Sign workshops print the walls and faces of channel letters in plastic. Their small printers force them to glue large letters together from pieces, and the seams show when the letter is lit. A purchasing association of such workshops invites tenders for a three-colour filament printer with a bed large enough for a whole letter. It expects to buy about 200 machines a year.

The printer stands on a low bench under an extraction hood, in a room where acrylic and aluminium are also routed, so fine dust settles on everything. Jobs run through the night without an operator. A letter may change colour several times, and nobody is there to swap spools. The filament has often lain open for weeks and must be kept warm and dry while it prints. Four people carry the machine in, and it runs from an ordinary socket. Workshop staff look after it with hand tools.

| Need | Target or limit |
|---|---|
| Printed field | 800 x 800 mm, 130 mm high |
| Colours in one job | 3, without an operator |
| Speed in the plane | 300 mm/s, reached within 10 mm |
| Speed in height | 20 mm/s |
| Filament | 1.75 mm, on spools 200 mm across and 70 mm wide |
| Bench area | at most 1500 mm wide, 1800 mm deep, spools included |
| Height above the bench | at most 850 mm |
| Mass without spools | at most 130 kg |
| Bed surface, room at 15 °C | at least 50 °C |
| Filament store, room at 15 °C | at least 55 °C |
| Supply | 230 V, at most 720 W |
| Emergency stop | cuts power to all motors and heaters |
| Surroundings | indoors, 15 to 30 °C, fine dust |

**Design reasoning**

**What has to move**

The bench depth settles the layout. A bed that carries the letter back and forth sweeps at least 1600 mm for an 800 mm field. A box for 200 mm spools needs about 250 mm more, which makes 1850 against a limit of 1800. So the bed stands still and a beam travels over it.

Height can come from lifting the bed or the head. The glass alone weighs 10.3 kg (830 x 990 x 5 mm), while I estimate the head at 1.9 kg plus 0.5 kg of pull from filament and tubes. I lift the head. A 130 mm letter then reaches 364 mm above the bench, and the lowest metal on the carriage, a cable clip, hangs at 383.

Spools above the gantry would shorten the machine, but the lift motor, its brake and its guide bar already reach 755 mm, and a 200 mm spool on top breaks the 850 limit. The spools go into a box behind the cabinet.

**Three colours through one nozzle**

Three nozzles would need aligning to each other in three directions, and the idle ones would drag over the print. I use one nozzle with three feeders close above it. Feeders on the frame would push filament through more than a metre of springy tube.

Each feeder has a 28 mm stepper of 0.06 N m and a 17 to 51 gear pair. That gives a rated 0.12 N m at a 6 mm knurled wheel, or 40 N on the filament. The outer feeders lean 28 degrees, and their tubes bend gently into a junction whose outer bores lean 12 degrees. The three bores open into a 4 mm throat, which removes the feather edges between them. The price is that each colour must be drawn back clear of the throat and the nozzle purged at every change.

**Keeping a metre-wide beam square**

Reaching 300 mm/s in 10 mm takes 0.3² / (2 x 0.01) = 4.5 m/s². I estimate 16.6 kg moving in y, so the belts must give 75 N plus friction. The drive pulley moves the belt 95 mm a turn, a radius of 15.1 mm. A 57 mm stepper of 1.9 N m holding torque gives roughly 1 N m when running, which is only 65 N direct. A 2 to 1 belt reduction raises that to 130 N.

Two separate motors could each lose steps and leave the beam skewed, so one motor drives both sides through a cross shaft. Jaw couplings at its ends spare me from lining up two housings on a welded frame. The shaft is 10 mm thick, like the drive shafts, so the couplings slide back along it and free it. It does wind up. With the head far right, about 47 N falls on the right belt, so the twist is 47 x 15.1 x 954 / (79,000 x 982) = 0.0087 rad, or 0.13 mm of lag from the shaft alone while accelerating. The elastic spiders in the couplings add to that. Most of it vanishes at steady speed, but the spiders' share must be worked out, and stiffer ones bought if corners suffer.

The two side modules and the beam share one 65 mm square section: an extruded 6063 body, a 15 mm rail inside, and a 15 mm belt that returns under the rail. Over 1076 mm between supports, 51 N of carriage and head bends the beam about 0.03 mm, taking its second moment as 600,000 mm⁴. The nozzle hangs 135 mm ahead of the beam's middle, so a second rail along the lower front takes the overhang.

The lift is a 12 mm ball screw of 4 mm lead, 0.02 mm a full step. The head's 24 N asks 24 x 4 / 2π = 15 N mm of the motor. With the power off, the motor's detent alone might slip, and the hot nozzle would sink onto a hand below. So the motor is bought with a brake of 250 N mm on its back, which a spring closes whenever the motor loses power, by the emergency stop too. The brake leaves no room for a hand knob, so the lift is moved from the screen. The guide bar stands on the brake.

**Heat within 720 W**

Five silicone mats give 489 W and the spool box's heater 100 W, together 589 W. The brief asks for 35 K above the room. The glass then loses about 0.82 m² x 12 x 35 = 344 W upward. Below, 25 mm of lagging covers 0.59 m² and passes 33 W, and the bare 0.22 m² beside it loses about 0.22 x 8 x 35 = 62 W. That makes 439 W against the mats' 489 W, too close for estimates to settle. They lie under the printed field, on a 2 mm aluminium spreader.

Four aluminium tubes carry the bed on eight springs, which press it up against levelling screws reached from above with the glass off. Between the screw rows the bed grows about 0.75 mm, and 7 mm holes round M5 screws let it slide.

The spool box is lined with 12 mm foam. I estimate its loss at 2 W/K, so 100 W lifts it 50 K.

**Made 200 times a year**

This volume doesn't pay for moulds. The exceptions are dies for the module body and its slider, three of each in every machine, and steel-rule dies for the foam.

The frame is S235 tube, 40 x 40 x 2 mm, sawn, welded, drilled and coated. A 4 mm wall would add some 21 kg over 10 m of tube and break the mass limit. Welding leaves the four module pads out of plane, so each module stands on shims, nominally 2 mm, with 6.6 mm holes round M5 screws for aligning it.

Panels are 1 mm DC01, laser cut, with folds of 1 mm inside radius and relief cuts where a fold ends inside the sheet. The bottom cover and the electrical tray are aluminium. Housings, risers and thick plates are milled from 6061, mostly in two set-ups. Shafts are turned or sawn from C45 bar.

A long rail's hole pitch strays more than its screws allow, so each long rail serves as the jig for the holes under it. Rail and body then stay together, and a replacement rail needs its holes checked.

**Leads, assembly and service**

Two drag chains carry the leads, 44 mm wide to the beam and 30 mm wide to the carriage. The 10 mm loom to the hot end flexes with every lift. It runs in a free loop 215 mm long from a clip turned 25 degrees. I estimate its tightest bend at 37 mm, against the 35 mm it needs, with about 4 mm of room to the right module. Neither is shown until the loop is flexed over the full lift; if it's tight, the clip must move.

The frame comes first, then the tray, decks and bed. The modules are built on the bench, shimmed and bolted down. Beam, carriage, column and head follow, then chains, panels, feet and spool box. The box has two feet of its own under its rear edge. A hatch underneath lets the tray out while the machine stands on its feet.

**Check against the brief**

- Field: met. Travel is 816 x 807 mm, and the nozzle rises 133 mm above the glass.
- Three colours: met by the layout; tip changes and purging to be tested. The model has no place to purge outside the field yet, and must get one.
- Plane speed: met on paper, 75 N needed and 130 N available; friction to be tested.
- Lift speed: met, 5 turns a second with 400 N available against 24 N.
- Filament: met. The tubes have a 2 mm bore for the 1.75 mm filament. Three spools stand side by side on rollers and reach 235 mm in the box, under a lining at 312.
- Bench area: met, 1314 x 1582 mm over the screw heads.
- Height: met by the machine, 755 mm at the guide bar. The loose filament tubes aren't in the model, and their arch must be kept within the 95 mm left.
- Mass: to be weighed. My budget was 105 kg; adding up the pieces gives about 118, with the excess mostly in the base.
- Bed: to be tested. By the losses above, 489 W gives about 54 °C in a 15 °C room, which is a thin margin. The power limit leaves the mats 450 W, which gives only about 51 °C, so bed and filament store must be tested together with the limit at work, and the bare strips lagged if they fall short.
- Filament store: to be tested, about 65 °C expected.
- Power: missed by a little when everything draws at once. Heaters take 589 W, the two axis drives 48 W and the controller's drive rail, with the brake and the head's fans, 80 W. That is 717 W before logic, screen and the supply's own loss, for which I estimate 35 W. Once warm, the heaters cycle and the draw falls. Until then the controller must pulse the mats, with their relay closed for 92% of the time at most, which holds them to 450 W on average. The mean draw is then 450 + 100 + 48 + 80 + 35 = 713 W. With the relay closed it's still 752 W; unless the buyer accepts a mean, the mats must shrink to 450 W. Holding 50 and 55 °C takes 439 + 80 + 48 + 80 = 647 W, which leaves 73 W for the rest.
- Emergency stop: met. Two contactors in series feed every drive and heater, because a contact welded in a single one would go unnoticed. Each has a mirror contact that closes only when its main contacts are open, and the start button works only through both. The small cooling fans on the head would otherwise keep running, so they are fed through the contactors too, though filament may then jam in the hot end after a stop, and clearing it must be tested.
- Surroundings: to be tested, above all for dust. Bearings are shielded and the rail blocks have wipers, but each module has a 20 mm slot open at the top. It needs a cover strip, and the bare head board and the controller board over the open vents a lid each, since aluminium dust conducts.
- Nights without an operator: not shown. The cartridge heater has no thermal fuse, so the controller must drop the contactors when it overheats.

Besides these, the probe sits 34 mm ahead of the nozzle, so it can't map the last 30 mm or so at the rear of the field; the first layer there must be tested.

Next, the power limit must be measured at the socket. This holds up the release.

design.py (build123d, millimetres) builds the pieces and their assembly, and ends with product, the parts list, where each made piece names the folder of its shop programs. Part 1 of 5:

FILE: design.py
"""Three-colour gantry printer for channel letters, with a bed of 800 x 800 x 130."""

import math
from itertools import accumulate

from build123d import *


# ---- Cabinet. x from its middle, y from its front face, z from the floor.
WIDTH, DEPTH = 1310, 1280
SKIRT_Z, SILL_Z, DECK_Z, HOOD_Z = 100, 225, 290, 368
SHEET, THICK_SHEET, FAN_SHEET = 1, 2, 1.5
WELL_X, CONSOLE_X, CONSOLE_Y, SILL_Y = 490, 425, 165, 150
LEDGE_X, LEDGE_Z, APRON_Z, GUTTER_Z, GUTTER_YS = 408, 200, 204, 223.5, (152, 1192)  # a gutter reaches under each side of the bed
RELIEF = 2
SIDE_X, REAR_Y = WIDTH / 2 - SHEET, DEPTH - SHEET
LOW_ROW, TOP_ROW, SILL_ROW, HOOD_ROW = 114, 270, 211, 278
PANEL_XS, PANEL_YS, DECK_TAB_XS, HOOD_XS = (-212, 212), (385, 825), (-504, 439), range(-425, 426, 170)
SILL_END_Y, SILL_END_Z = 120, 212
SILL_EARTH_AT, SILL_SCREW_AT, WELL_EARTH_AT = (200, 55), (35, 16), (336, 269)
CONSOLE_SCREWS = [(x, y) for x in (482, 636) for y in (20, 152)]
BUTTON_AT, STOP_AT, SCREEN_AT = (450, 48), (447, 118), (564, 83)
BUTTON_D, STOP_D, SCREEN_WINDOW, SCREEN_CASE, SCREEN_HOLES = 19, 22, (110, 66), (140, 80), (128, 70)
PANEL_PLAY = 0.4  # in the holes of buttons and sockets
LIGHT_AT, LIGHT_D, LIGHT_CIRCLE, LIGHT_STEM, LENS = (612, 1230), 54, 27, 175, 41
LIGHT_SEAT, LIGHT_THREAD, LIGHT_STUD = 90, 18, 12  # the lamp screws into its base
INLET_AT, INLET_CUT, INLET_EARS, USB_AT, CARD_AT = (500, 190), (48, 28), (-32, 32), (420, 190), (83, 255)
DRIER_LEAD_AT, DRIER_GLAND_AT, GLAND = (28, 190), (68, 190), 12
VENT_XS, VENT_Z = range(200, 381, 15), 190
GROMMET_HOLE, DECK_LEAD_AT, DECK_LEAD_HOLE, HOOD_LEAD_AT = 14, (-622, 770), 32, (-470, 1260)

# ---- Welded frame
TUBE, TUBE_WALL, TUBE_R, FRAME_Z, PLATE = 40, 2, 4, 101, 6
POST_X, POST_YS = SIDE_X - TUBE / 2, (SHEET + TUBE / 2, REAR_Y - TUBE / 2)
UNDER_DECK = DECK_Z - SHEET
RAIL_Z, CROSS_Z, TOP_RAIL_Z = FRAME_Z + TUBE / 2, FRAME_Z + 1.5 * TUBE, UNDER_DECK - TUBE / 2
END_RAIL, SIDE_RAIL, CROSS = 2 * POST_X - TUBE, POST_YS[1] - POST_YS[0] - TUBE, 1300
CROSS_YS, STUB_Y = (318, 1132), POST_YS[1] - TUBE
HOOD_Y = STUB_Y - TUBE / 2 - SHEET
BRACKET_XS, BRACKET_YS, BRACKET_FLANGE, BRACKET_HEEL = [SILL_SCREW_AT[0] + 200 * k for k in range(-2, 2)], (6, SILL_Y - 4), (-10, 12), 20
BOTTOM_XS, BOTTOM_YS = (-300, 300), (200, 640, 1080)
HATCH, HATCH_AT, HATCH_LAP = (820, 870), (35, 725), 20
LUG, LUG_Z, GUSSET, GUSSET_YS, FOOT_D, FRONT_FOOT_X, REAR_FOOT_Y = 72, 106, (60, 24), (-29, 29), 105, 420, 990
FEET = [(s * x, y) for s in (-1, 1) for x, y in ((FRONT_FOOT_X, SHEET + TUBE + LUG / 2), (SIDE_X - TUBE - LUG / 2, REAR_FOOT_Y))]

# ---- Bed
GLASS, GLASS_Y, GLASS_Z, SPREADER = (830, 990, 5), 650, 234, 2
BED_Z = GLASS_Z - GLASS[2] - SPREADER
BEARER, BEARER_WALL, BEARER_R, BEARER_XS, SLIDE_HOLE, KEY_HOLE = 30, 2, 3, (-330, -110, 110, 330), 7, 11
MAT, MAT_XS, EDGE_MAT, EDGE_MAT_XS, MAT_Y, MAT_LEAD_Y, INSULATION = (160, 860), (-220, 0, 220), (40, 860), (-376, 376), 600, 300, 25  # under the printed field
BED_SPRING_D, BED_SPRING_WIRE, BED_SPRING_COILS, BED_SPRING_FREE = 12, 1.8, 3.5, 19.5  # 100 N each, and 2 up or down
BED_SPRING_FITTED = BED_Z - BEARER - CROSS_Z - TUBE / 2
STOP_HOLES, GLASS_PLAY, SPREADER_INSET = [(-30, -18), (-8, -18)], 1, 2

# ---- Electrical tray
TRAY_X, TRAY_Z, TRAY_SCREW_XS = (350, 610), FRAME_Z + TUBE, (380, 590)
BOARD, BOARD_AT, BOARD_HOLES, BOARD_LIFT, PCB, PLUG = (180, 130), (500, 425), (170, 120), 6, 1.6, 7
DRIVER_ATS, SUPPLY_AT, RELAY_ATS = [(530, 560), (530, 665)], (510, 800), [(400, 960), (470, 960)]
CONTACTOR_ATS, TERMINAL_AT, STORE_AT, FUSE_AT, EARTH_BAR_AT = [(532, 940), (580, 940)], (520, 1060), (400, 610), (560, 873), (420, 1025)
EARTH_AT, DECK_EARTH_AT, PANEL_EARTH_AT, DRIER_EARTH_AT, BED_EARTH_AT = (400, 1070), (538, 1040), (570, 190), (48, 145), (380, 1090)
FRAME_EARTH_AT, HOOD_EARTH_AT, BOTTOM_EARTH_AT = (70, 190), (370, 348), (480, 1200)
SOCKETS = {**{name: (x, 50) for name, x in (("supply", -72), ("mains loss", -60), ("filament", -46), ("USB", -30), ("relays", -14), ("drive rail", 12), ("coil", 24), ("X driver", 38), ("Y driver", 54), ("light", 70))},
           **{name: (x, -50) for name, x in (("head motors", -64), ("head signals", -34), ("X home", -12), ("Y home", 12), ("bed", 23), ("drier", 33), ("start", 45.5), ("screen", 60.5), ("stop", 73))}}
HEAD_SOCKETS = {"motors": (-15, 14), "signals": (15, 14), "feeder 1": (-28, 0), "feeder 3": (-14, 0), "Z motor": (14, 0), "feeder 2": (28, 0), "hot end": (-5, -14), "Z home": (20, -14)}
DRIVER_EARS, RELAY_EARS, CONTACTOR_EARS, TERMINAL_EARS, STORE_EARS, FUSE_EARS, EARTH_BAR_EARS, SUPPLY_HOLES = 110, 66, 76, 84, 92, 46, 106, (150, 50)

# ---- Belt modules. x from the drive end of the body, y across, z from its underside.
MODULE, Y_BODY, X_BODY, DRIVE_END, IDLER_END = 65, 915, 1140, 75, 52
HALF = MODULE / 2
MODULE_X, MODULE_Y, FOOT_PLATE, SHIM = 538, 1190, (85, 96, 7), 2
MODULE_Z, HOOD_X, HOOD_LIP = UNDER_DECK + SHIM + FOOT_PLATE[2], MODULE_X - HALF - 0.5, 40
PORTS = [(y, z) for y in (-26.5, 26.5) for z in (6, 59)]
GROOVES, SLOT, PAD_Y, SIDE_ROW = ((12, 2.5), (37, 1.5), (47, 1.5)), 20, 16.5, 12
HOLD_DOWNS, DECK_HOLDS = ([(x + shift, y) for x in (-25, 17) for y in (-39, 39)] for shift in (0, 15))
HOLD_DOWN_HOLE, HOLD_DOWN_SINK, SHIM_D = 6.6, 3, 10
SEAT_Z, INNER_RAIL, RAIL_PITCH, BLOCK_XS, BLOCK_HOLES = 27, 900, 40, (-22, 22), (20, 25)  # MGN15
RAIL_PLAY = 0.5  # the holes of MGN12 and MGN15 are 3.5, those of EGR15 4.5
SHOULDER, SEAT_YS = 1.5, (-7.5, 9.5)  # the rail is pushed against the first wall of its milled seat
BLOCK_Z, CLAMP, SLIDER_FOOT_Z, SLIDER, SLIDER_Z, SLIDER_HOLES, PAD = SEAT_Z + 16, 4, 55.5, 100, 86, (88, 48), 4
BELT_PITCH, PULLEY_TEETH, PULLEY_D, FLANGE_D, BELT, BELT_BACK = 5, 19, 29.1, 35, 15, 1.55  # HTD 5M
CLAMP_LENGTH, CLAMP_GROOVES = 41, 8  # each end of a clamp lies between two of the belt's teeth
SHAFT_X, IDLER_X, TENSION_Y, POCKET = -DRIVE_END / 2, 22, 22, (29, 40)
IDLER_SPACER = 4.3  # leaves 0.2 to each wall of the pocket
SHAFT_D, SEAT_Y, HUB_Y, SHAFT_END = 10, 20.5, 42, 59
MOTOR_PLATE, PLATE_HOLES, COVER_DEEP, COVER_Z, COVER_XS = 8, (52, 28), 42, 4, (-18, 18)
X_CENTRES, Y_CENTRES, SMALL_D, LARGE_D, SHORT_BELT_Y = 66.8, 95.5, 18.3, 37.4, 54  # HTD 3M belts 225 and 282
NEMA23, NEMA23_HOLES, NEMA23_PILOT, LONG_MOTOR, SHORT_MOTOR, REAR_HOLES = 57, 47.14, 38.1, 76, 42, [(-12, 22), (12, 22)]
F6900, F688, RECESS = (25, 1.5), (18, 1.1), 25.5  # bearing flanges
SWITCH_AT, BUFFER_X, CAP_HOLES = (-13.5, 16), 456, [(40, -10), (40, 10)]
BUFFER_D, BUFFER_H, BUFFER_NECK, BUFFER_SHOULDER, BUFFER_STUD = 10, 15, 6, 9, 5
SWITCH_FACE, SWITCH_HOLES, PLUNGER, PLUNGER_STROKE = 15, (0, -8), 4, 3  # a plunger trips 1 before the stop, where it is 1.5 in

# ---- Gantry and its pose
GANTRY_Y, HEAD_X, NOZZLE_LIFT = 413, -102, 38
RISER, RISER_PAD, RISER_XS = 11, 8, (-15, 15)
BEAM_X, BEAM_Y, BEAM_Z = -578, GANTRY_Y - 4.5, MODULE_Z + SLIDER_Z + RISER + RISER_PAD
OUTER_RAIL, OUTER_XS, OUTER_BLOCK, OUTER_HOLES = 980, range(-480, 481, 60), 24, 26  # EGR15
OUTER_SEAT, OUTER_SEAT_AT = (OUTER_RAIL + 16, 15.2, 1), (-BEAM_X, SIDE_ROW + 0.1)  # the rail stands on the lower wall of this recess
TROUGH_X, TROUGH_XS, X_SWITCH_X = (-485, 560), (-440, -130, 190, 500), -475.5
Y_STROKE = Y_BODY - SLIDER - 2 * PAD
Y_RANGE = [MODULE_Y - Y_BODY / 2 - GANTRY_Y + s * Y_STROKE / 2 for s in (-1, 1)]
X_RANGE = [s * (BUFFER_X - BUFFER_D / 2 - 43) - HEAD_X for s in (-1, 1)]
Z_RANGE = [-NOZZLE_LIFT - 2, 95]  # 2 to spare, to follow a low spot of the glass

# ---- Carriage. Its origin is the middle of the beam's underside.
CARRIAGE, CARRIAGE_Y, CARRIAGE_XS = 8, OUTER_SEAT[2] - HALF - OUTER_BLOCK, (-22, 0, 22)
CLIP_AT, CLIP_REACH, CLIP_TURN, LOOM = (-23, CARRIAGE_Y - CARRIAGE / 2, -8), 12, 25, 10  # the clip aims the loom back under the beam
ARM_HOLES, HEAD_BOARD, HEAD_BOARD_Y, HEAD_BOARD_HOLES = [(-42, 12), (-26, 12)], (76, 46), -27, (68, 38)

# ---- Z column. Its origin lies on the screw's axis, at the foot of the channel.
COLUMN, COLUMN_W, COLUMN_BACK, COLUMN_FACE, COLUMN_FLOOR, COLUMN_WAY, COLUMN_Z = 198, 60, 17, -5, 4, 36, 412
COLUMN_SCREWS, END_HOLES = [(x, z) for x in (-13.5, 13.5) for z in (7, 53)], [(-24, 8), (24, 8)]
Z_RAIL_X, Z_RAIL_ZS, Z_BLOCK, Z_BLOCK_Y, Z_BLOCK_HOLES = 24, range(12, 188, 25), 45, -18, 20  # MGN12
Z_BLOCK_Z = COLUMN - Z_RANGE[1] - Z_BLOCK / 2
Z_LEAD, NUT, NUT_Z, NUT_HOLES, FIXED_Z, FIXED, FIXED_X = 4, 35, -Z_RANGE[0], (8, 27), 174, 14, 13
Z_HOUSING, Z_FOOT, Z_SWITCH_AT, LOCK_NUT = 33, 8, (-12, 215.5), (14, 6.5)
MOTOR_Z, BRAKE = COLUMN + Z_HOUSING, 28
BAR, BAR_SHEET, BAR_Y, BAR_Z, EYELET_XS = 310, 3, 13, 30, (-135, -45, 45, 135)

# ---- Head. Its origin is the nozzle's tip.
HEAD_FRONT, HEAD_BACK, HEAD_W, HEAD_LOW, HEAD_TOP, HEAD_FLAT, HEAD_SLOPE, SPACER = -20, 10, 78, 63, 171, 22, 36, 19
NOZZLE_Y, NOZZLE_Z = Z_BLOCK_Y - CARRIAGE - SPACER - HEAD_BACK, GLASS_Z + NOZZLE_LIFT
HEAD_SCREWS, HEAD_ROW = (-24, -8, 8, 24), 149
FEEDER_LEAN, FEEDER_OUT = 28, 23  # all three filaments run in the plane of the nozzle
JUNCTION_W, JUNCTION_D, JUNCTION_Z, MERGE_Z, INLET_RUN, INLET_LEAN = 38, 20, 44, 56, 28, 12
THROAT, THROAT_Z = 4, 70
TUBE_HOLE, TUBE_SEAT, HEAD_ROOF = 4.1, 5, 128  # for PTFE tube 4 x 2
JUNCTION_SCREWS, BLOWER_SCREWS, LOOM_SCREWS = [(-13, 68), (13, 68)], [(-5, 58), (5, 58)], [(-13, 49), (-13, 57)]
LOOM_BOX, LOOM_PLUG, LOOM_AT = ((-8, 7), (JUNCTION_D / 2, 34), (45, 61)), 30, (26, 53)
BLOCK_LOW, BLOCK_HIGH, BREAK_Z, SINK_Z, HEATER_AT, SENSOR_AT = 5.5, 17, 12.5, 23, (8.5, 12.5), (-6, 13)
NECK_TOP, BREAK_FLATS, FIN = 20, 4, 1.5
SINK_TAP, SINK_STUD, JUNCTION_TAP, PILOT, LEAD_IN = 8, 11.7, 9, 4.7, 3.8
FAN, FAN_DEEP, FAN_HOLES, FAN_Z, BLOWER_KNEE, BLOWER_LEAN, BLOWER_RUN = 30, 10, 24, 28, 47, 45, 22
PROBE_AT, PROBE_Z, PROBE_HOLES, PROBE_ROW, PROBE_STROKE = (-16, -34), 71, 18, 82, 9

# ---- Feeder. z runs up the filament from its underside, x toward its motor.
FEEDER_X, FEEDER_Y, FEEDER_H, FEEDER_PLATE, EAR_HOLES = (-9, 11), (-13, 20), 50, 5, [(-13, -6), (-13, 6)]
GEAR_MODULE, PINION_TEETH, WHEEL_TEETH, BACKLASH, GEAR_X, GEAR_W = 0.5, 17, 51, 0.06, 6, 4
GEAR_BORE, GEAR_SEAT = 5, 5.02
WHEEL_D, WHEEL_AT, IDLER_AT, PIVOT_AT, SPRING_AT, LEVER_FLOOR, LEVER_W = 6, (3.7, 16), (-5.5, 16), (-8, 27), (-2.2, 37), -3, 8  # pushes with 40 N
OUTLET, OUTLET_NOSE, OUTLET_MOUTH, OUTLET_BORE = (6, 8), (4.2, 12), 3.6, 2
PINION_AT = (WHEEL_AT[0], WHEEL_AT[1] + GEAR_MODULE * (PINION_TEETH + WHEEL_TEETH) / 2)
NEMA11, NEMA11_HOLES, NEMA11_PILOT, FEEDER_MOTOR = 28, 23, 22, 30
FEEDER_TIES = [(PINION_AT[0] + s * NEMA11_HOLES / 2, PINION_AT[1] + NEMA11_HOLES / 2) for s in (-1, 1)]
FEEDER_LOW_TIE, LEVER_STOP = (-9, 4), -2
DOWEL, DOWEL_PRESS, DOWEL_SLIP, DOWEL_DEEP, FEEDER_DOWELS = 2.5, 2.48, 2.52, 4, [(16, 4), (-9, 37.5)]  # ISO 2338, pressed into the body and a slip fit in the plate
SPRING_D, SPRING_WIRE, SPRING_COILS, SPRING_FITTED, SPRING_FREE = 5.5, 1, 4.5, 10, 11.7  # presses the idler on the filament with 39 N

# ---- Drag chains. x along the lower run toward the bend, from the first pin.
LINK, LINK_R, X_LINK_W, Y_LINK_W, END_RISE, END_HOLE = 20, 9.8, 30, 44, 10, 34
X_LINKS, X_BEND, X_CHAIN_AT = 42, 15, (116, BEAM_Y + 52, BEAM_Z + 0.5 + SHEET + END_RISE)
Y_LINKS, Y_BEND, Y_CHAIN_AT = 33, 25, (-622, 638, DECK_Z + END_RISE)
X_CHAIN_END = (HEAD_X - 35 - X_CHAIN_AT[0], 536 - X_CHAIN_AT[2])
Y_CHAIN_END = (Y_CHAIN_AT[1] - BEAM_Y + END_HOLE, BEAM_Z - END_RISE - Y_CHAIN_AT[2])
END_YS = (-6, 6)

# ---- Drier and rack. The origin is the middle of the drier's lower front edge.
HANGER, DRIER_FLANGE, DRIER_LIP, STIFFENER = (20, 40), 20, 12, (24, 240)
DRIER, DRIER_AT = (490, 250, 325), (-132, DEPTH + HANGER[1], SKIRT_Z)
FLANGE_XS, HANGER_ZS = (11 - DRIER[0] / 2, DRIER[0] / 2 - 11), (RAIL_Z, TOP_RAIL_Z)
ROLLER_W, ROLLER_YS, ROLLER_Z = 120, (65, 185), 40  # for three spools of 200 x 70
DOOR_TOP, DOOR_SCREW_Z, DOOR_VENT_Z, DOOR_GRIP, DOOR_LEDGE = 319, 275, 255, 10, 3.5
DRY_HEATER_AT, HEATER_XS, HEATER_SPACER, LINING = (180, 170), (-20, 20), 25, 12  # the heater stands beside the spools
DRIER_FEET, DRIER_BAR = [(-225, 232), (225, 232)], 25
RACK_XS, RACK_Y, RACK_FOOT, RACK_POST, RACK_BAR, RACK_TOP, RACK_BAR_Z = (-220, 104), 160, (32, 36, 22), 12, 8, 740, 726
RACK_SEAT, RACK_FOOT_YS, GUIDE_XS, NIPPLE, NIPPLE_STUD = 4, (-12, 12), (-126, 68, 84), 26, 14
SENSE_X, SENSE_Y, SENSE_PLATE, SENSE_XS, SENSE_SCREW_XS, FILAMENT_SWITCH = -53, 180, (350, 103), (-125, 0, 125), (-62, 62), (36, 16, 77)
SENSE_HOLES, SENSE_TIE_AT = [(-14, 57), (-8, 44)], (51, 71)

# ---- Threads: pitch, clearance hole, counterbore
PITCH = {2.5: 0.45, 3: 0.5, 4: 0.7, 5: 0.8, 6: 1, 8: 1.25, 10: 1.5, 16: 2}
CLEAR = {2.5: 2.9, 3: 3.4, 4: 4.5, 5: 5.5, 10: 11}
COUNTERBORE = {2.5: 5, 3: 6, 4: 7.5, 5: 9}
CAP_HEAD, SOCKET = {2.5: 4.5, 3: 5.5, 4: 7, 5: 8.5}, {2.5: 2, 3: 2.5, 4: 3, 5: 4}
SEAT = {9: 8.99, 16: 15.99, 22: 21.99}  # for the outer rings of bearings
CLINCH = {3: (4.2, 6.3, 1.5), 4: (5.4, 7.9, 2)}  # hole, body, height
RIVET_NUT = {4: (6, 8, 4.5), 5: (7, 10, 6)}  # hole, length as set, thread
EASE = 0.4  # the chamfer that leads one piece into another

UP, DOWN, RIGHT, LEFT, BACK, FRONT = (0, 0, 1), (0, 0, -1), (1, 0, 0), (-1, 0, 0), (0, 1, 0), (0, -1, 0)
CUT = Mode.SUBTRACT


# ================================================================ Features

def at(point, up=UP):
    """The place at a point whose z axis points along up."""
    return Location(Plane(tuple(point), z_dir=up))


def grid(across, along):
    return [(u * across / 2, v * along / 2) for u in (-1, 1) for v in (-1, 1)]


def polar(radius, angle):
    return radius * math.cos(math.radians(angle)), radius * math.sin(math.radians(angle))


def about(size, middle=0):
    return middle - size / 2, middle + size / 2


def block(x, y, z, mode=Mode.ADD):
    with Locations((min(x), min(y), min(z))):
        Box(abs(x[1] - x[0]), abs(y[1] - y[0]), abs(z[1] - z[0]), align=Align.MIN, mode=mode)


def boss(points, way, d, length, mode=Mode.ADD):
    with Locations(*[at(p, way) for p in points]):
        Cylinder(d / 2, length, align=(Align.CENTER, Align.CENTER, Align.MIN), mode=mode)


def drill(points, way, d, depth):
    boss(points, way, d, depth, CUT)


def tap(points, way, size, depth, blind=False):
    """A thread at its major diameter; a blind one is drilled three pitches deeper."""
    drill(points, way, size, depth)
    if blind:
        drill(points, way, round(size - PITCH[size], 1), depth + 3 * PITCH[size])


def counterbore(points, way, size, depth, head):
    drill(points, way, CLEAR[size], depth)
    drill(points, way, COUNTERBORE[size], head)


def countersink(points, way, size, depth):
    """For an ISO 10642 head."""
    drill(points, way, CLEAR[size], depth)
    with Locations(*[at(p, way) for p in points]):
        Cone(1.12 * size, size / 2, 0.62 * size, align=(Align.CENTER, Align.CENTER, Align.MIN), mode=CUT)


def ease(points, way, d):
    """A lead-in at the mouth of a hole."""
    with Locations(*[at(p, way) for p in points]):
        Cone(d / 2 + EASE, d / 2, EASE, align=(Align.CENTER, Align.CENTER, Align.MIN), mode=CUT)


def outline(points):
    return Face(Wire.make_polygon(points)) if sum(a[0] * b[1] - a[1] * b[0] for a, b in zip(points, points[1:] + points[:1])) > 0 else outline(points[::-1])


def mirrored(half):
    return half + [(-u, v) for u, v in reversed(half) if u]


def push(face, axis, span, mode=Mode.ADD):
    """Extrudes a flat face along an axis. Its two coordinates are the other two axes, in order."""
    plane, way = {"x": (Plane.YZ, RIGHT), "y": (Plane.XZ, BACK), "z": (Plane.XY, UP)}[axis]
    extrude(Pos(Vector(way) * min(span)) * (plane * face), amount=abs(span[1] - span[0]), dir=way, mode=mode)


def spin(profile, mode=Mode.ADD):
    """Revolves a profile of (radius, z) about z."""
    revolve(Plane.XZ * outline(profile), Axis.Z, mode=mode)


def bent(points, t=SHEET):
    """The section of a sheet that lies to the left of a line, with an inside radius of one thickness."""
    line = [Vector(p) for p in points]
    ways = [(b - a).normalized() for a, b in zip(line, line[1:])]
    lefts = [Vector(-w.Y, w.X) for w in ways]
    other = [p + (a + b) * (t / (1 + a.dot(b))) for p, a, b in zip(line, lefts[:1] + lefts, lefts + lefts[-1:])]
    face = outline([(p.X, p.Y) for p in line + other[::-1]])
    for p, q, a, b in zip(line[1:], other[1:], ways, ways[1:]):
        for corner, radius in zip((p, q), (2 * t, t) if a.cross(b).Z > 0 else (t, 2 * t)):
            face = face.fillet_2d(radius, [face.vertices().sort_by_distance(corner)[0]])
    return face


def rounded(width, height, radius, middle=(0, 0)):
    face = outline([(middle[0] + u * width / 2, middle[1] + v * height / 2) for u, v in ((-1, -1), (1, -1), (1, 1), (-1, 1))])
    return face.fillet_2d(radius, face.vertices())


def slot(length, width, middle=(0, 0), angle=0):
    with BuildSketch() as sketch:
        with Locations(middle):
            SlotOverall(length, width, rotation=angle)
    return sketch.face()


def hexagon(across):
    return outline([polar(across / math.sqrt(3), 60 * k) for k in range(6)])


def clipped(size, corner):
    h = size / 2
    return outline(mirrored([(h - corner, -h), (h, corner - h), (h, h - corner), (h - corner, h)]))


def gear_face(teeth):
    """An involute wheel of 20 degrees with a tooth on +x."""
    pitch = GEAR_MODULE * teeth / 2
    base, tip, root = pitch * math.cos(math.radians(20)), pitch + GEAR_MODULE, pitch - 1.25 * GEAR_MODULE
    involute = lambda r: math.degrees(math.tan(math.acos(min(base / r, 1))) - math.acos(min(base / r, 1)))
    half = lambda r: 90 / teeth - math.degrees(BACKLASH / 2 / pitch) + involute(pitch) - involute(r)
    edges, foot = [], max(base, pitch - GEAR_MODULE)
    for k in range(teeth):
        spot = lambda r, side, tooth=k: polar(r, 360 * tooth / teeth + side * half(r))
        for side in (-1, 1):
            edges += [Edge.make_three_point_arc(spot(foot, side), spot(pitch, side), spot(tip, side)), Edge.make_line(spot(root, side), spot(foot, side))]
        edges += [Edge.make_line(spot(tip, -1), spot(tip, 1)), Edge.make_line(spot(root, 1), spot(root, -1, k + 1))]
    return Face(Wire(edges))


def ring(outer, bore, length):
    with BuildPart() as part:
        boss([(0, 0, 0)], UP, outer, length)
        drill([(0, 0, 0)], UP, bore, length)
    return part.part


# ================================================================ Standard parts

def cap_screw(d, length):
    """ISO 4762."""
    with BuildPart() as part:
        spin([(0, -length), (0.38 * d, -length), (d / 2, 0.12 * d - length), (d / 2, 0), (CAP_HEAD[d] / 2, 0), (CAP_HEAD[d] / 2, 0.9 * d), (0.45 * CAP_HEAD[d], d), (0, d)])
        push(hexagon(SOCKET[d]), "z", (0.45 * d, d), CUT)
    return part.part


def button_screw(d, length):
    """ISO 7380."""
    with BuildPart() as part:
        spin([(0, -length), (0.38 * d, -length), (d / 2, 0.12 * d - length), (d / 2, 0), (0.95 * d, 0), (0.95 * d, 0.08 * d), (0.75 * d, 0.34 * d), (0.4 * d, 0.55 * d), (0, 0.55 * d)])
        push(hexagon(0.62 * d), "z", (0.22 * d, d), CUT)
    return part.part


def sunk_screw(d, length):
    """ISO 10642."""
    with BuildPart() as part:
        spin([(0, -length), (0.4 * d, -length), (d / 2, 0.1 * d - length), (d / 2, -0.62 * d), (1.12 * d, 0), (0, 0)])
        push(hexagon(0.62 * d), "z", (-0.44 * d, 0), CUT)
    return part.part


def set_screw(d, length):
    """ISO 4026."""
    with BuildPart() as part:
        spin([(0, -length), (0.38 * d, -length), (d / 2, 0.12 * d - length), (d / 2, 0), (0, 0)])
        push(hexagon(d / 2), "z", (-d / 2, 0), CUT)
    return part.part


def nut(d, across, height):
    with BuildPart() as part:
        push(hexagon(across), "z", (0, height))
        drill([(0, 0, 0)], UP, d, height)
    return part.part


def clinch_nut(d):
    hole, body, height = CLINCH[d]
    with BuildPart() as part:
        spin([(d / 2, -0.9), (hole / 2, -0.9), (hole / 2, 0), (body / 2, 0), (body / 2, height), (d / 2, height)])
    return part.part


def clinch_stud(d, length):
    with BuildPart() as part:
        spin([(0, 0), (d / 2, 0), (d / 2, length - 0.12 * d), (0.38 * d, length), (0, length)])
    return part.part


def rivet_nut(d):
    """With a small sunk head. The bulb that grips behind the wall is left out"""
    hole, length, thread = RIVET_NUT[d]
    with BuildPart() as part:
        spin([(d / 2 + 0.3, 0), (hole / 2 + 0.5, 0), (hole / 2, -0.5), (hole / 2, -length), (d / 2, -length), (d / 2, thread - length), (d / 2 + 0.3, thread - length)])
    return part.part


def pin(d, length):
    with BuildPart() as part:
        boss([(0, 0, 0)], UP, d, length)
    return part.part


def inner_ring(bore, outside, width):
    return ring(bore + 0.32 * (outside - bore), bore, width)


def outer_ring(bore, outside, width, flange=None):
    """A flange (diameter, width) lies at the top."""
    gap, shield = (bore + 0.32 * (outside - bore)) / 2 + 0.1, (outside - 0.32 * (outside - bore)) / 2
    with BuildPart() as part:
        spin([(gap, 0.3), (shield, 0.3), (shield, 0), (outside / 2, 0), (outside / 2, width), (shield, width), (shield, width - 0.3), (gap, width - 0.3)])
        if flange:
            spin([(shield, width - flange[1]), (flange[0] / 2, width - flange[1]), (flange[0] / 2, width), (shield, width)])
    return part.part


def make_grommet(hole=GROMMET_HOLE):
    with BuildPart() as part:
        r = hole / 2
        spin([(r - 2, -SHEET - 1.5), (r + 1.5, -SHEET - 1.5), (r + 1.5, -SHEET), (r, -SHEET), (r, 0), (r + 1.5, 0), (r + 1.5, 1.5), (r - 2, 1.5)])
    return part.part


def guide_rail(length, width, height, holes, size, head):
    """A profile rail along x, on z = 0."""
    with BuildPart() as part:
        h = width / 2
        push(outline(mirrored([(h, 0), (h, height - 4), (h - 1, height - 3), (h, height - 2), (h, height)])), "x", about(length))
        drill([(x, 0, height) for x in holes], DOWN, size + RAIL_PLAY, height)
        drill([(x, 0, height) for x in holes], DOWN, COUNTERBORE[size], head)
    return part.part


def guide_block(length, width, top, rail, holes, size, depth):
    """The ball block of a rail (width, height), in the rail's coordinates."""
    with BuildPart() as part:
        h, height = rail[0] / 2 + 0.03, rail[1] + 0.03
        push(outline(mirrored([(0, height), (h, height), (h, height - 2), (h - 1, height - 3), (h, height - 4), (h, top / 4), (width / 2, top / 4), (width / 2, top)])), "x", about(length))
        drill([(x, y, top) for x, y in grid(*holes)], DOWN, size, depth)
    return part.part


def motor_frame(size, length, holes, pilot, shaft):
    """The two end bells of a stepper and the sleeve between them. The shaft leaves along +z from z = 0."""
    with BuildPart() as part:
        if size == NEMA23:
            push(rounded(size, size, 4), "z", (-5, 0))
            push(clipped(size, 15.5), "z", (-length, -5))
            drill([(x, y, 0) for x, y in grid(holes, holes)], DOWN, 5, 5)
            drill([(x, y, -length) for x, y in REAR_HOLES], UP, 3, 6)
        else:
            push(clipped(size, 2), "z", (-length, 0))
            drill([(x, y, 0) for x, y in grid(holes, holes)], DOWN, 2.5, size / 5)
        low, high = stator_span(size, length)
        block(about(size), about(size), (low, high), CUT)
        boss([(0, 0, low)], UP, size / 2, high - low)
        spin([(0, 0), (pilot / 2, 0), (pilot / 2, 1.6 - EASE), (pilot / 2 - EASE, 1.6), (0, 1.6)])
        drill([(0, 0, 1.6)], DOWN, shaft + 0.1, length + 1.6)
    return part.part


def stator_span(size, length):
    return (2 - length, -5) if length == SHORT_MOTOR else (size / 7 - length, -size / 5)


def motor_stator(size, length):
    """The laminations, with the socket for the lead on +y."""
    with BuildPart() as part:
        low, high = stator_span(size, length)
        push(clipped(size + 0.2, 15.6 if size == NEMA23 else 3), "z", (low, high))
        block(about(12), (size / 2, size / 2 + 4), (low + 1, low + 9))
        drill([(0, 0, low)], UP, size / 2, high - low)
        if length == SHORT_MOTOR:
            drill([(x, y, low) for x, y in REAR_HOLES], UP, 3, 4)
    return part.part


def motor_rotor(d, tail, out, flat=0):
    """The rotor's shaft, with a flat on +x."""
    with BuildPart() as part:
        spin([(0, -tail), (d / 2 - EASE, -tail), (d / 2, EASE - tail), (d / 2, out - EASE), (d / 2 - EASE, out), (0, out)])
        if flat:
            block((d / 2 - 0.5, d), about(d), (out - flat, out), CUT)
    return part.part


def timing_pulley(teeth, d, flange, width, bore, groove, hub=0):
    """About z, the middle of its teeth at z = 0. The set screw enters from +x, in the hub if it has one."""
    with BuildPart() as part:
        boss([(0, 0, -width / 2)], UP, d, width)
        drill([(*polar(d / 2 - groove / 6, 360 * k / teeth), -width / 2) for k in range(teeth)], UP, groove, width)
        rim = 1 if hub else 1.5
        boss([(0, 0, -width / 2 - rim), (0, 0, width / 2)], UP, flange, rim)
        if hub:
            boss([(0, 0, -width / 2 - rim)], DOWN, hub, 6)
        drill([(0, 0, -20)], UP, bore + 0.02, 40)
        drill([(0, 0, -9 if hub else 0)], RIGHT, 4, flange)
    return part.part


def belt(centres, first, second, back, width):
    """A closed belt along x about two axes along y; its teeth are left out"""
    def loop(a, b):
        lean = 90 - math.degrees(math.asin((a - b) / centres))
        p, q = polar(a, lean), polar(b, lean)
        corners = [p, (p[0], -p[1]), (centres + q[0], -q[1]), (centres + q[0], q[1])]
        return Wire([Edge.make_three_point_arc(corners[0], (-a, 0), corners[1]), Edge.make_line(*corners[1:3]),
                     Edge.make_three_point_arc(corners[2], (centres + b, 0), corners[3]), Edge.make_line(corners[3], corners[0])])
    with BuildPart() as part:
        push(Face(loop(first / 2 + back, second / 2 + back), [loop(first / 2, second / 2)]), "y", about(width))
    return part.part


def jaw_coupling(outside, length, first, second):
    """Two clamp hubs with an elastic spider between them, which takes up 0.1 of offset and 1 degree; it is drawn in one with them"""
    with BuildPart() as part:
        r = outside / 2
        spin([(first / 2, 0), (r, 0), (r, length / 3), (r - 1, length / 3), (r - 1, 2 * length / 3), (r, 2 * length / 3), (r, length), (first / 2, length)])
        drill([(0, 0, length)], DOWN, second, length / 2)
        drill([(0, 0, length / 3)], UP, second + 1, length / 3)
        ease([(0, 0, 0)], UP, first)
        ease([(0, 0, length)], DOWN, second)
        for low in (0, 2 * length / 3):
            block((0, r), about(1), (low, low + length / 3), CUT)
        boss([(0.7 * r, -0.55 * r, length / 6), (0.7 * r, -0.55 * r, 5 * length / 6)], BACK, 3, 1.1 * r)
    return part.part


def make_home_switch():
    """A sealed micro switch; its plunger points along +x, and its first screw is at the origin."""
    with BuildPart() as part:
        block((-12, SWITCH_FACE), about(12), (0, 7))
        drill([(x, 0, 7) for x in SWITCH_HOLES], DOWN, CLEAR[3], 7)
        drill([(SWITCH_FACE, 0, 3.5)], LEFT, 3.1, 5)
        drill([(SWITCH_FACE - 5, 0, 3.5)], LEFT, 4.1, PLUNGER_STROKE + 1.5)
    return part.part


def make_home_plunger():
    with BuildPart() as part:
        boss([(SWITCH_FACE - 5, 0, 3.5)], RIGHT, 3, 5 + PLUNGER)
        boss([(SWITCH_FACE - 5, 0, 3.5)], LEFT, 4, 1.5)
    return part.part


def make_gland():
    """M12 x 1.5, for a cable of 3 to 6.5."""
    with BuildPart() as part:
        spin([(3.25, -8), (GLAND / 2, -8), (GLAND / 2, 5.5), (8.4, 5.5), (8.4, 16), (GLAND / 2, 22), (3.25, 22)])
        push(hexagon(15), "z", (0, 3.5))
        drill([(0, 0, 0)], UP, 6.5, 3.5)
    return part.part


def make_push_fitting():
    """For 4 mm tube, with an M6 stud."""
    with BuildPart() as part:
        push(hexagon(8), "z", (0, 7))
        boss([(0, 0, 0)], DOWN, 6, 4.5)
        drill([(0, 0, 7)], DOWN, 4.1, 12)
        drill([(0, 0, 7)], DOWN, 5.4, 4)
        drill([(0, 0, 3)], UP, 6.2, 1.5)
    return part.part


def make_fitting_collar():
    with BuildPart() as part:
        spin([(2.05, 3), (2.65, 3), (3.05, 4.5), (2.65, 4.5), (2.65, 7), (5, 7), (5, 12), (2.05, 12)])
    return part.part


def make_fan():
    with BuildPart() as part:
        push(rounded(FAN, FAN, 2), "z", (0, FAN_DEEP))
        drill([(0, 0, 0)], UP, FAN - 3, FAN_DEEP)
        boss([(0, 0, 0)], UP, 15, FAN_DEEP - 1)
        for k in range(7):
            with Locations(Rot(0, 0, k * 360 / 7) * Pos(10.5, 0, FAN_DEEP / 2) * Rot(40, 0, 0)):
                Box(7, 8, 0.8)
        drill([(x, y, 0) for x, y in grid(FAN_HOLES, FAN_HOLES)], UP, 3.2, FAN_DEEP)
    return part.part


# ================================================================ Frame

LIGHT_SCREWS = [(LIGHT_AT[0] + x, LIGHT_AT[1] + y) for x, y in (polar(LIGHT_CIRCLE, a) for a in (0, 240, 120))]


def on_tube(way, places):
    """Places on the face of a tube that looks along way."""
    return [at(Vector(p) + Vector(way) * TUBE / 2, way) for p in places]


POST_ROWS = [(0, 0, z - (UNDER_DECK + FRAME_Z) / 2) for z in (LOW_ROW, TOP_ROW)]
NUT_SEATS = {
    "Corner post": on_tube(RIGHT, POST_ROWS) + on_tube(FRONT, POST_ROWS),
    **{name: on_tube(way, [(0, y - DEPTH / 2, LOW_ROW - RAIL_Z) for y in PANEL_YS]) + on_tube(DOWN, [(0, y - DEPTH / 2, 0) for y in BOTTOM_YS]) for name, way in (("Left rail", LEFT), ("Right rail", RIGHT))},
    **{name: on_tube(way, [(x, 0, LOW_ROW - RAIL_Z) for x in PANEL_XS]) + on_tube(DOWN, [(x, 0, 0) for x in BOTTOM_XS]) for name, way in (("Front rail", FRONT), ("Rear rail", BACK))},
    "Top rail": on_tube(BACK, [(x, 0, TOP_ROW - TOP_RAIL_Z) for x in PANEL_XS]) + on_tube(UP, [(LIGHT_SCREWS[2][0], LIGHT_SCREWS[2][1] - POST_YS[1], 0)]),
    "Cross member": on_tube(DOWN, [(x, 0, 0) for x in TRAY_SCREW_XS]),
    "Hood stub": on_tube(FRONT, [(0, 0, HOOD_ROW - TOP_RAIL_Z)]),
}
HANGER_SEATS, BED_SEATS = on_tube(BACK, [(DRIER_AT[0] + x, 0, 0) for x in FLANGE_XS]), on_tube(UP, [(x, 0, 0) for x in BEARER_XS])
SILL_SEAT = at((0, SILL_SCREW_AT[1], SILL_Z - SHEET))


def tube(axis, length):
    push(rounded(TUBE, TUBE, TUBE_R), axis, about(length))
    push(rounded(TUBE - 2 * TUBE_WALL, TUBE - 2 * TUBE_WALL, TUBE_R - TUBE_WALL), axis, about(length), CUT)


def nut_holes(seats, size=4):
    """For rivet nuts, whose heads lie flush."""
    r, under = RIVET_NUT[size][0] / 2, (Align.CENTER, Align.CENTER, Align.MAX)
    with Locations(*seats):
        Cylinder(r, TUBE_WALL, align=under, mode=CUT)
        Cone(r, r + 0.5, 0.5, align=under, mode=CUT)


def make_corner_post():
    with BuildPart() as part:
        tube("z", UNDER_DECK - FRAME_Z)
        nut_holes(NUT_SEATS["Corner post"])
    return part.part


def rail(name, axis, length, hangers=False):
    with BuildPart() as part:
        tube(axis, length)
        nut_holes(NUT_SEATS[name])
        if hangers:
            nut_holes(HANGER_SEATS, 5)
    return part.part


def make_left_rail():
    return rail("Left rail", "y", SIDE_RAIL)


def make_right_rail():
    return rail("Right rail", "y", SIDE_RAIL)


def make_front_rail():
    return rail("Front rail", "x", END_RAIL)


def make_rear_rail():
    return rail("Rear rail", "x", END_RAIL, hangers=True)


def make_top_rail():
    return rail("Top rail", "x", END_RAIL, hangers=True)


def make_cross_member():
    """Carries the bed on its top, and the tray under it."""
    with BuildPart() as part:
        tube("x", CROSS)
        nut_holes(BED_SEATS, 5)
        nut_holes(NUT_SEATS["Cross member"])
    return part.part


def make_sill_bracket():
    """Stands on the front rail, and carries the sill out to its rear edge."""
    (front, back), top, rail_y, rail_z = BRACKET_YS, SILL_Z - SHEET, SHEET + TUBE, FRAME_Z + TUBE
    web, heel = (BRACKET_FLANGE[1] - THICK_SHEET, BRACKET_FLANGE[1]), rail_z - BRACKET_HEEL
    with BuildPart() as part:
        push(outline([(front, rail_z), (rail_y, rail_z), (rail_y, heel), (rail_y + 6, heel), (back, top - 16), (back, top - 10), (front, top - 10)]), "x", web)
        push(bent([(web[1], top - 10), (web[1], top), (BRACKET_FLANGE[0], top)], THICK_SHEET), "y", BRACKET_YS)
        drill([(web[0], *FRAME_EARTH_AT)], RIGHT, CLEAR[4], THICK_SHEET)
        nut_holes([SILL_SEAT])
    return part.part


PEDESTAL = UNDER_DECK - PLATE - CROSS_Z - TUBE / 2


def make_pedestal():
    with BuildPart() as part:
        tube("z", PEDESTAL)
    return part.part


def make_hood_stub():
    with BuildPart() as part:
        tube("z", TUBE)
        nut_holes(NUT_SEATS["Hood stub"])
    return part.part


def make_module_pad():
    with BuildPart() as part:
        push(rounded(FOOT_PLATE[1] - 5, FOOT_PLATE[0] - 15, 3), "z", (0, PLATE))
        tap([(y, -x, PLATE) for x, y in HOLD_DOWNS], DOWN, 5, PLATE)
        drill([(0, 0, PLATE)], DOWN, 8, PLATE)  # vents the pedestal
    return part.part


def make_foot_lug():
    with BuildPart() as part:
        push(rounded(LUG, LUG, 3), "z", (0, PLATE))
        drill([(0, 0, 0)], UP, 18, PLATE)
    return part.part


def make_foot_gusset():
    """Spreads the foot's load over the height of the rail's wall."""
    with BuildPart() as part:
        push(outline([(0, 0), (GUSSET[0], 0), (GUSSET[0], PLATE), (PLATE, GUSSET[1]), (0, GUSSET[1])]), "y", about(PLATE))
    return part.part


def make_foot_pad():
    with BuildPart() as part:
        r = FOOT_D / 2
        spin([(0, 0), (r - 3, 0), (r - 2, 5), (r, 6), (r, 12), (r - 4, 15), (20, 26), (16, 31), (0, 31)])
    return part.part


def make_foot_stud():
    with BuildPart() as part:
        spin([(0, 31), (12, 31), (13, 36), (13, 42), (11, 46), (11, 64), (8, 67), (8, 132), (0, 132)])
    return part.part


def make_hanger():
    with BuildPart() as part:
        block(about(HANGER[0]), (0, HANGER[1]), (SKIRT_Z, DECK_Z))
        drill([(0, 0, z) for z in HANGER_ZS], BACK, CLEAR[5], HANGER[1])
    return part.part


# ================================================================ Panels

CORNER_SCREWS = [(s * POST_X, z) for s in (-1, 1) for z in (LOW_ROW, TOP_ROW)]
FRONT_SCREWS = CORNER_SCREWS + [(x, z) for x in PANEL_XS for z in (LOW_ROW, SILL_ROW)] + [(x, TOP_ROW) for x in DECK_TAB_XS]
REAR_SCREWS = CORNER_SCREWS + [(x, z) for x in PANEL_XS for z in (LOW_ROW, TOP_ROW)]
SIDE_SCREWS = [(y, z) for y in (*POST_YS, *PANEL_YS) for z in (LOW_ROW, TOP_ROW)]
BOTTOM_SCREWS = [(s * POST_X, y) for s in (-1, 1) for y in BOTTOM_YS] + [(x, y) for x in BOTTOM_XS for y in POST_YS]
HATCH_SCREWS = [(HATCH_AT[0] + u * (HATCH[0] + HATCH_LAP) / 2, HATCH_AT[1] + v * (HATCH[1] + HATCH_LAP) / 2) for u in (-1, 0, 1) for v in (-1, 0, 1) if u or v]
Y_CHAIN_SCREWS = [(Y_CHAIN_AT[0] + x, Y_CHAIN_AT[1] + END_HOLE) for x in END_YS]
GLASS_CORNERS = [Pos(s * GLASS[0] / 2, GLASS_Y + s * GLASS[1] / 2, SILL_Z) * Rot(0, 0, 90 + 90 * s) for s in (-1, 1)]
STOP_SCREWS = [[tuple((corner * Pos(x, y)).position) for x, y in STOP_HOLES] for corner in GLASS_CORNERS]


def make_front_panel():
    with BuildPart() as part:
        w = WIDTH / 2
        push(outline([(-w, SKIRT_Z), (w, SKIRT_Z), (w, DECK_Z), (CONSOLE_X, DECK_Z), (CONSOLE_X, SILL_Z), (-WELL_X, SILL_Z), (-WELL_X, DECK_Z), (-w, DECK_Z)]), "y", (0, SHEET))
        drill([(x, 0, z) for x, z in FRONT_SCREWS], BACK, CLEAR[4], SHEET)
    return part.part


def make_side_panel():
    with BuildPart() as part:
        block(about(SHEET), (SHEET, REAR_Y), (SKIRT_Z, DECK_Z))
        drill([(SHEET / 2, y, z) for y, z in SIDE_SCREWS], LEFT, CLEAR[4], SHEET)
    return part.part


def make_rear_panel():
    with BuildPart() as part:
        block(about(WIDTH), (0, SHEET), (SKIRT_Z, DECK_Z))
        block(about(2 * HOOD_X), (0, SHEET), (DECK_Z, HOOD_Z - HOOD_LIP - 0.3))
        drill([(x, 0, z) for x, z in [*REAR_SCREWS, PANEL_EARTH_AT]], BACK, CLEAR[4], SHEET)
        drill([(DRIER_AT[0] + x, 0, z) for x in FLANGE_XS for z in HANGER_ZS], BACK, CLEAR[5], SHEET)
        push(rounded(*INLET_CUT, 1, INLET_AT), "y", (0, SHEET), CUT)
        drill([(INLET_AT[0] + x, 0, INLET_AT[1]) for x in INLET_EARS], BACK, CLINCH[3][0], SHEET)
        drill([(USB_AT[0], 0, USB_AT[1])], BACK, STOP_D + PANEL_PLAY, SHEET)
        drill([(DRIER_LEAD_AT[0], 0, DRIER_LEAD_AT[1])], BACK, DECK_LEAD_HOLE, SHEET)
        drill([(DRIER_GLAND_AT[0], 0, DRIER_GLAND_AT[1])], BACK, GLAND + 0.2, SHEET)
        for x in VENT_XS:
            push(slot(60, 4, (x, VENT_Z), 90), "y", (0, SHEET), CUT)
    return part.part


def make_bottom_cover():
    with BuildPart() as part:
        block(about(2 * SIDE_X - 1), about(REAR_Y - SHEET - 1, DEPTH / 2), (-SHEET, 0))
        drill([(x, y, 0) for x, y in [*BOTTOM_SCREWS, BOTTOM_EARTH_AT]], DOWN, CLEAR[4], SHEET)
        drill([(x, y, 0) for x, y in FEET], DOWN, 44, SHEET)
        push(rounded(*HATCH, 10, HATCH_AT), "z", (-SHEET, 0), CUT)
        drill([(x, y, 0) for x, y in HATCH_SCREWS], DOWN, CLINCH[4][0], SHEET)
        drill([(x, y, 0) for x, y in TRAY_SCREWS + SUPPLY_SCREWS if x > HATCH_AT[0] + HATCH[0] / 2], DOWN, 10, SHEET)  # for the key
    return part.part


def make_hatch():
    """Lets the tray out while the machine stands on its feet."""
    with BuildPart() as part:
        push(rounded(HATCH[0] + 2 * HATCH_LAP, HATCH[1] + 2 * HATCH_LAP, 10, HATCH_AT), "z", (-SHEET, 0))
        drill([(x, y, 0) for x, y in HATCH_SCREWS], DOWN, CLEAR[4], SHEET)
        for x in VENT_XS:
            push(slot(60, 4, (x, BOARD_AT[1]), 90), "z", (-SHEET, 0), CUT)
    return part.part

def deck(side):
    """Side deck with its outer flange, front tab and well wall. Its gutter rises under the edge of the bed, and shuts fingers, scraps and drips out of the cabinet."""
    xs = lambda a, b: (side * a, side * b)
    section = lambda points: bent(points if side > 0 else [(-x, z) for x, z in reversed(points)])
    flange_y, wall_y = (SHEET + TUBE + 4, REAR_Y - TUBE - 4), (SHEET if side < 0 else CONSOLE_Y, REAR_Y - TUBE - 4)
    tab_x, skin, tab_z = (WELL_X + 5 if side < 0 else CONSOLE_X + 5, POST_X - TUBE / 2 - 4), (UNDER_DECK, DECK_Z), TOP_ROW - 12
    floor, (front, rear) = LEDGE_Z + SHEET, GUTTER_YS
    upstand = [(LEDGE_X, floor), (LEDGE_X, GUTTER_Z)]
    with BuildPart() as part:
        block(xs(WELL_X, SIDE_X), (SHEET, REAR_Y), skin)
        block(xs(WELL_X, WELL_X + 4), (wall_y[0] - RELIEF, wall_y[1] + RELIEF), skin, CUT)
        block(xs(SIDE_X - 4, SIDE_X), (flange_y[0] - RELIEF, flange_y[1] + RELIEF), skin, CUT)
        if side > 0:
            block((CONSOLE_X + 43, WELL_X), (SHEET, CONSOLE_Y - 3), skin)
            block((tab_x[0], WELL_X), (SHEET, 25), skin)
        push(section([(SIDE_X, tab_z), (SIDE_X, DECK_Z), (SIDE_X - 10, DECK_Z)]), "y", flange_y)
        push(section([(WELL_X + 10, DECK_Z), (WELL_X, DECK_Z), (WELL_X, APRON_Z)]), "y", wall_y)
        push(section([(WELL_X, APRON_Z), (WELL_X, floor), *upstand]), "y", (max(front, wall_y[0]), rear - 3))
        push(bent([(rear - 10, LEDGE_Z), (rear, LEDGE_Z), (rear, GUTTER_Z)]), "x", xs(LEDGE_X + RELIEF, WELL_X - RELIEF))
        block(xs(tab_x[0] - RELIEF, tab_x[1] + RELIEF), (SHEET, SHEET + 4), skin, CUT)
        push(bent([(10, DECK_Z), (SHEET, DECK_Z), (SHEET, tab_z)]), "x", xs(*tab_x))
        drill([(side * SIDE_X, y, TOP_ROW) for y in PANEL_YS], (-side, 0, 0), CLINCH[4][0], SHEET)
        drill([(DECK_TAB_XS[side > 0], SHEET, TOP_ROW)], BACK, CLINCH[4][0], SHEET)
        drill([(side * MODULE_X + v, y - u, DECK_Z) for y in CROSS_YS for u, v in HOLD_DOWNS], DOWN, SHIM_D + 1.5, SHEET)
        if side < 0:
            drill([(-WELL_X, SILL_END_Y, SILL_END_Z), (-WELL_X, *WELL_EARTH_AT)], LEFT, CLEAR[4], SHEET)
            drill([(x, y, DECK_Z) for x, y in Y_CHAIN_SCREWS], DOWN, CLINCH[4][0], SHEET)
            drill([(*DECK_LEAD_AT, DECK_Z)], DOWN, DECK_LEAD_HOLE, SHEET)
        else:
            push(section([(WELL_X - 4, floor), *upstand]), "y", (front, wall_y[0]))
            push(rounded(SCREEN_CASE[0] + 3, SCREEN_CASE[1] + 3, 2, SCREEN_AT), "z", skin, CUT)
            drill([(x, y, DECK_Z) for x, y in CONSOLE_SCREWS], DOWN, CLINCH[3][0], SHEET)
            drill([(x, y, DECK_Z) for x, y in LIGHT_SCREWS[:2]], DOWN, CLINCH[4][0], SHEET)
            drill([(*LIGHT_SCREWS[2], DECK_Z), (*DECK_EARTH_AT, DECK_Z)], DOWN, CLEAR[4], SHEET)
            drill([(*LIGHT_AT, DECK_Z)], DOWN, GROMMET_HOLE, SHEET)
    return part.part


def make_left_deck():
    return deck(-1)


def make_right_deck():
    return deck(1)


def make_sill():
    with BuildPart() as part:
        push(bent([(SILL_Y, LEDGE_Z), (SILL_Y, SILL_Z), (SHEET, SILL_Z), (SHEET, LEDGE_Z)]), "x", (3 - WELL_X, CONSOLE_X - 3))
        push(bent([(CONSOLE_X, APRON_Z), (CONSOLE_X, SILL_Z), (-WELL_X, SILL_Z), (-WELL_X, APRON_Z)]), "y", (SHEET + 3, SILL_Y - 3))
        drill([(x, SHEET, SILL_ROW) for x in PANEL_XS], BACK, CLINCH[4][0], SHEET)
        drill([(-WELL_X, SILL_END_Y, SILL_END_Z)], RIGHT, CLINCH[4][0], WELL_X + CONSOLE_X)
        drill(STOP_SCREWS[0], DOWN, CLINCH[3][0], SHEET)
        drill([(*SILL_EARTH_AT, SILL_Z), (*SILL_SCREW_AT, SILL_Z)], DOWN, CLEAR[4], SHEET)
    return part.part


def make_console():
    top = DECK_Z + SHEET
    with BuildPart() as part:
        block((WELL_X + RELIEF, SIDE_X - 2), (SHEET, CONSOLE_Y), (DECK_Z, top))
        push(bent([(SIDE_X - 2, top), (CONSOLE_X, top), (CONSOLE_X, APRON_Z)]), "y", (SHEET + 2, CONSOLE_Y - 4))
        block((CONSOLE_X + 4, SIDE_X - 2), (SHEET, 10), (DECK_Z, top))
        push(bent([(CONSOLE_Y, APRON_Z), (CONSOLE_Y, top), (CONSOLE_Y - 10, top)]), "x", (CONSOLE_X + 3, WELL_X - 0.5))
        push(rounded(*SCREEN_WINDOW, 1, SCREEN_AT), "z", (DECK_Z, top), CUT)
        drill([(x, y, top) for x, y in CONSOLE_SCREWS] + [(SCREEN_AT[0] + x, SCREEN_AT[1] + y, top) for x, y in grid(*SCREEN_HOLES)], DOWN, CLEAR[3], SHEET)
        drill([(*BUTTON_AT, top)], DOWN, BUTTON_D + PANEL_PLAY, SHEET)
        drill([(*STOP_AT, top)], DOWN, STOP_D + PANEL_PLAY, SHEET)
        drill([(CONSOLE_X, SILL_END_Y, SILL_END_Z)], RIGHT, CLEAR[4], SHEET)
        drill([(CONSOLE_X, *CARD_AT)], RIGHT, STOP_D + PANEL_PLAY, SHEET)
    return part.part


def make_hood():
    """Covers the cross shaft between the two drive ends, and closes the well at the rear."""
    with BuildPart() as part:
        push(bent([(DEPTH, HOOD_Z - HOOD_LIP), (DEPTH, HOOD_Z), (HOOD_Y, HOOD_Z), (HOOD_Y, SILL_Z), (GLASS_Y + GLASS[1] / 2 + 5, SILL_Z)]), "x", about(2 * HOOD_X))
        for s in (-1, 1):
            block((s * (WELL_X - 0.5), s * HOOD_X), (0, DEPTH), (0, DECK_Z + 0.3), CUT)
        drill([(x, HOOD_Y, HOOD_ROW) for x in HOOD_XS], BACK, CLEAR[4], SHEET)
        drill([(*HOOD_LEAD_AT, HOOD_Z)], DOWN, GROMMET_HOLE, SHEET)
        drill([(HOOD_EARTH_AT[0], DEPTH, HOOD_EARTH_AT[1])], FRONT, CLEAR[4], SHEET)
        drill(STOP_SCREWS[1], DOWN, CLINCH[3][0], SHEET)
    return part.part


# ================================================================ Bed

BED_SCREWS = [(x, y) for x in BEARER_XS for y in CROSS_YS]


def make_bearer():
    """Springs hold its floor up against the heads of two levelling screws. It slides there as the hot bed grows, 0.6 at most."""
    length, inside = GLASS[1] - 2 * SPREADER_INSET, BEARER - 2 * BEARER_WALL
    with BuildPart() as part:
        push(rounded(BEARER, BEARER, BEARER_R, (0, -BEARER / 2)), "y", about(length))
        push(rounded(inside, inside, BEARER_R - BEARER_WALL, (0, -BEARER / 2)), "y", about(length), CUT)
        drill([(0, y - GLASS_Y, 0) for y in CROSS_YS], DOWN, KEY_HOLE, BEARER_WALL)
        drill([(0, y - GLASS_Y, -BEARER) for y in CROSS_YS], UP, SLIDE_HOLE, BEARER_WALL)
    return part.part


def make_bed_spring():
    return ring(BED_SPRING_D, BED_SPRING_D - 2 * BED_SPRING_WIRE, BED_SPRING_FITTED)


def make_spreader():
    """Smaller than the glass, so that it can grow between the stops when it is hot."""
    with BuildPart() as part:
        push(rounded(GLASS[0] - 2 * SPREADER_INSET, GLASS[1] - 2 * SPREADER_INSET, 2), "z", (0, SPREADER))
        drill([(BED_EARTH_AT[0], BED_EARTH_AT[1] - GLASS_Y, 0)], UP, 4, SPREADER)  # for an M4 clinch stud
        drill([(x, y - GLASS_Y, 0) for x, y in BED_SCREWS], UP, KEY_HOLE, SPREADER)  # the bed is levelled from above, with the glass off
    return part.part


def make_glass():
    with BuildPart() as part:
        push(rounded(*GLASS[:2], 2), "z", (-GLASS[2], 0))
    return part.part


def heating_mat(size):
    """Its thermal fuse and the ends of its leads lie under a patch."""
    with BuildPart() as part:
        block(about(size[0]), about(size[1]), (-1.5, 0))
        block(about(30), about(30, MAT_LEAD_Y), (-11.5, -1.5))
    return part.part


def lagging(size, rim):
    """Sticks to the spreader all round a heating mat."""
    with BuildPart() as part:
        block(about(size[0] + 2 * rim), about(size[1] + 20), (-1.5 - INSULATION, 0))
        block(about(size[0] + 2), about(size[1] + 2), (-1.5, 0), CUT)
        block(about(32), about(32, MAT_LEAD_Y), (-1.5 - INSULATION, 0), CUT)
    return part.part


def make_glass_stop():
    """Takes one corner of the glass, which lies at the origin."""
    with BuildPart() as part:
        push(outline([(-42, -30), (16, -30), (16, -GLASS_PLAY), (-GLASS_PLAY, -GLASS_PLAY), (-GLASS_PLAY, 14), (-14, 14), (-42, -8)]), "z", (0, 8))
        drill([(-2 * GLASS_PLAY, -2 * GLASS_PLAY, 0)], UP, 7, 8)
        counterbore([(x, y, 8) for x, y in STOP_HOLES], DOWN, 3, 8, 2)
    return part.part


# ================================================================ Controls and electrics

def make_screen_case():
    with BuildPart() as part:
        push(rounded(*SCREEN_CASE, 2), "z", (-14, 0))
        block(about(90), about(56), (-1, 0), CUT)
        drill([(x, y, 0) for x, y in grid(*SCREEN_HOLES)], DOWN, 3, 7)
    return part.part


def make_screen_glass():
    with BuildPart() as part:
        block(about(90), about(56), (-1, 0))
    return part.part


def panel_body(d, bezel, height, below):
    """A round panel part with its bezel on z = 0 and its plain body below."""
    with BuildPart() as part:
        spin([(0, -below), (d / 2, -below), (d / 2, 0), (bezel / 2, 0), (bezel / 2, height / 2), (d / 2, height), (0, height)])
    return part.part


def make_card_socket():
    body = panel_body(STOP_D, 26, 3, 24)
    with BuildPart() as part:
        add(body)
        block(about(11.4), about(1.4), (-10, 3), CUT)  # for a microSD card
    return part.part


def make_stop_knob():
    with BuildPart() as part:
        spin([(0, 7), (7, 7), (7, 12), (11.5, 12), (11.5, 20), (10, 22), (0, 22)])
    return part.part
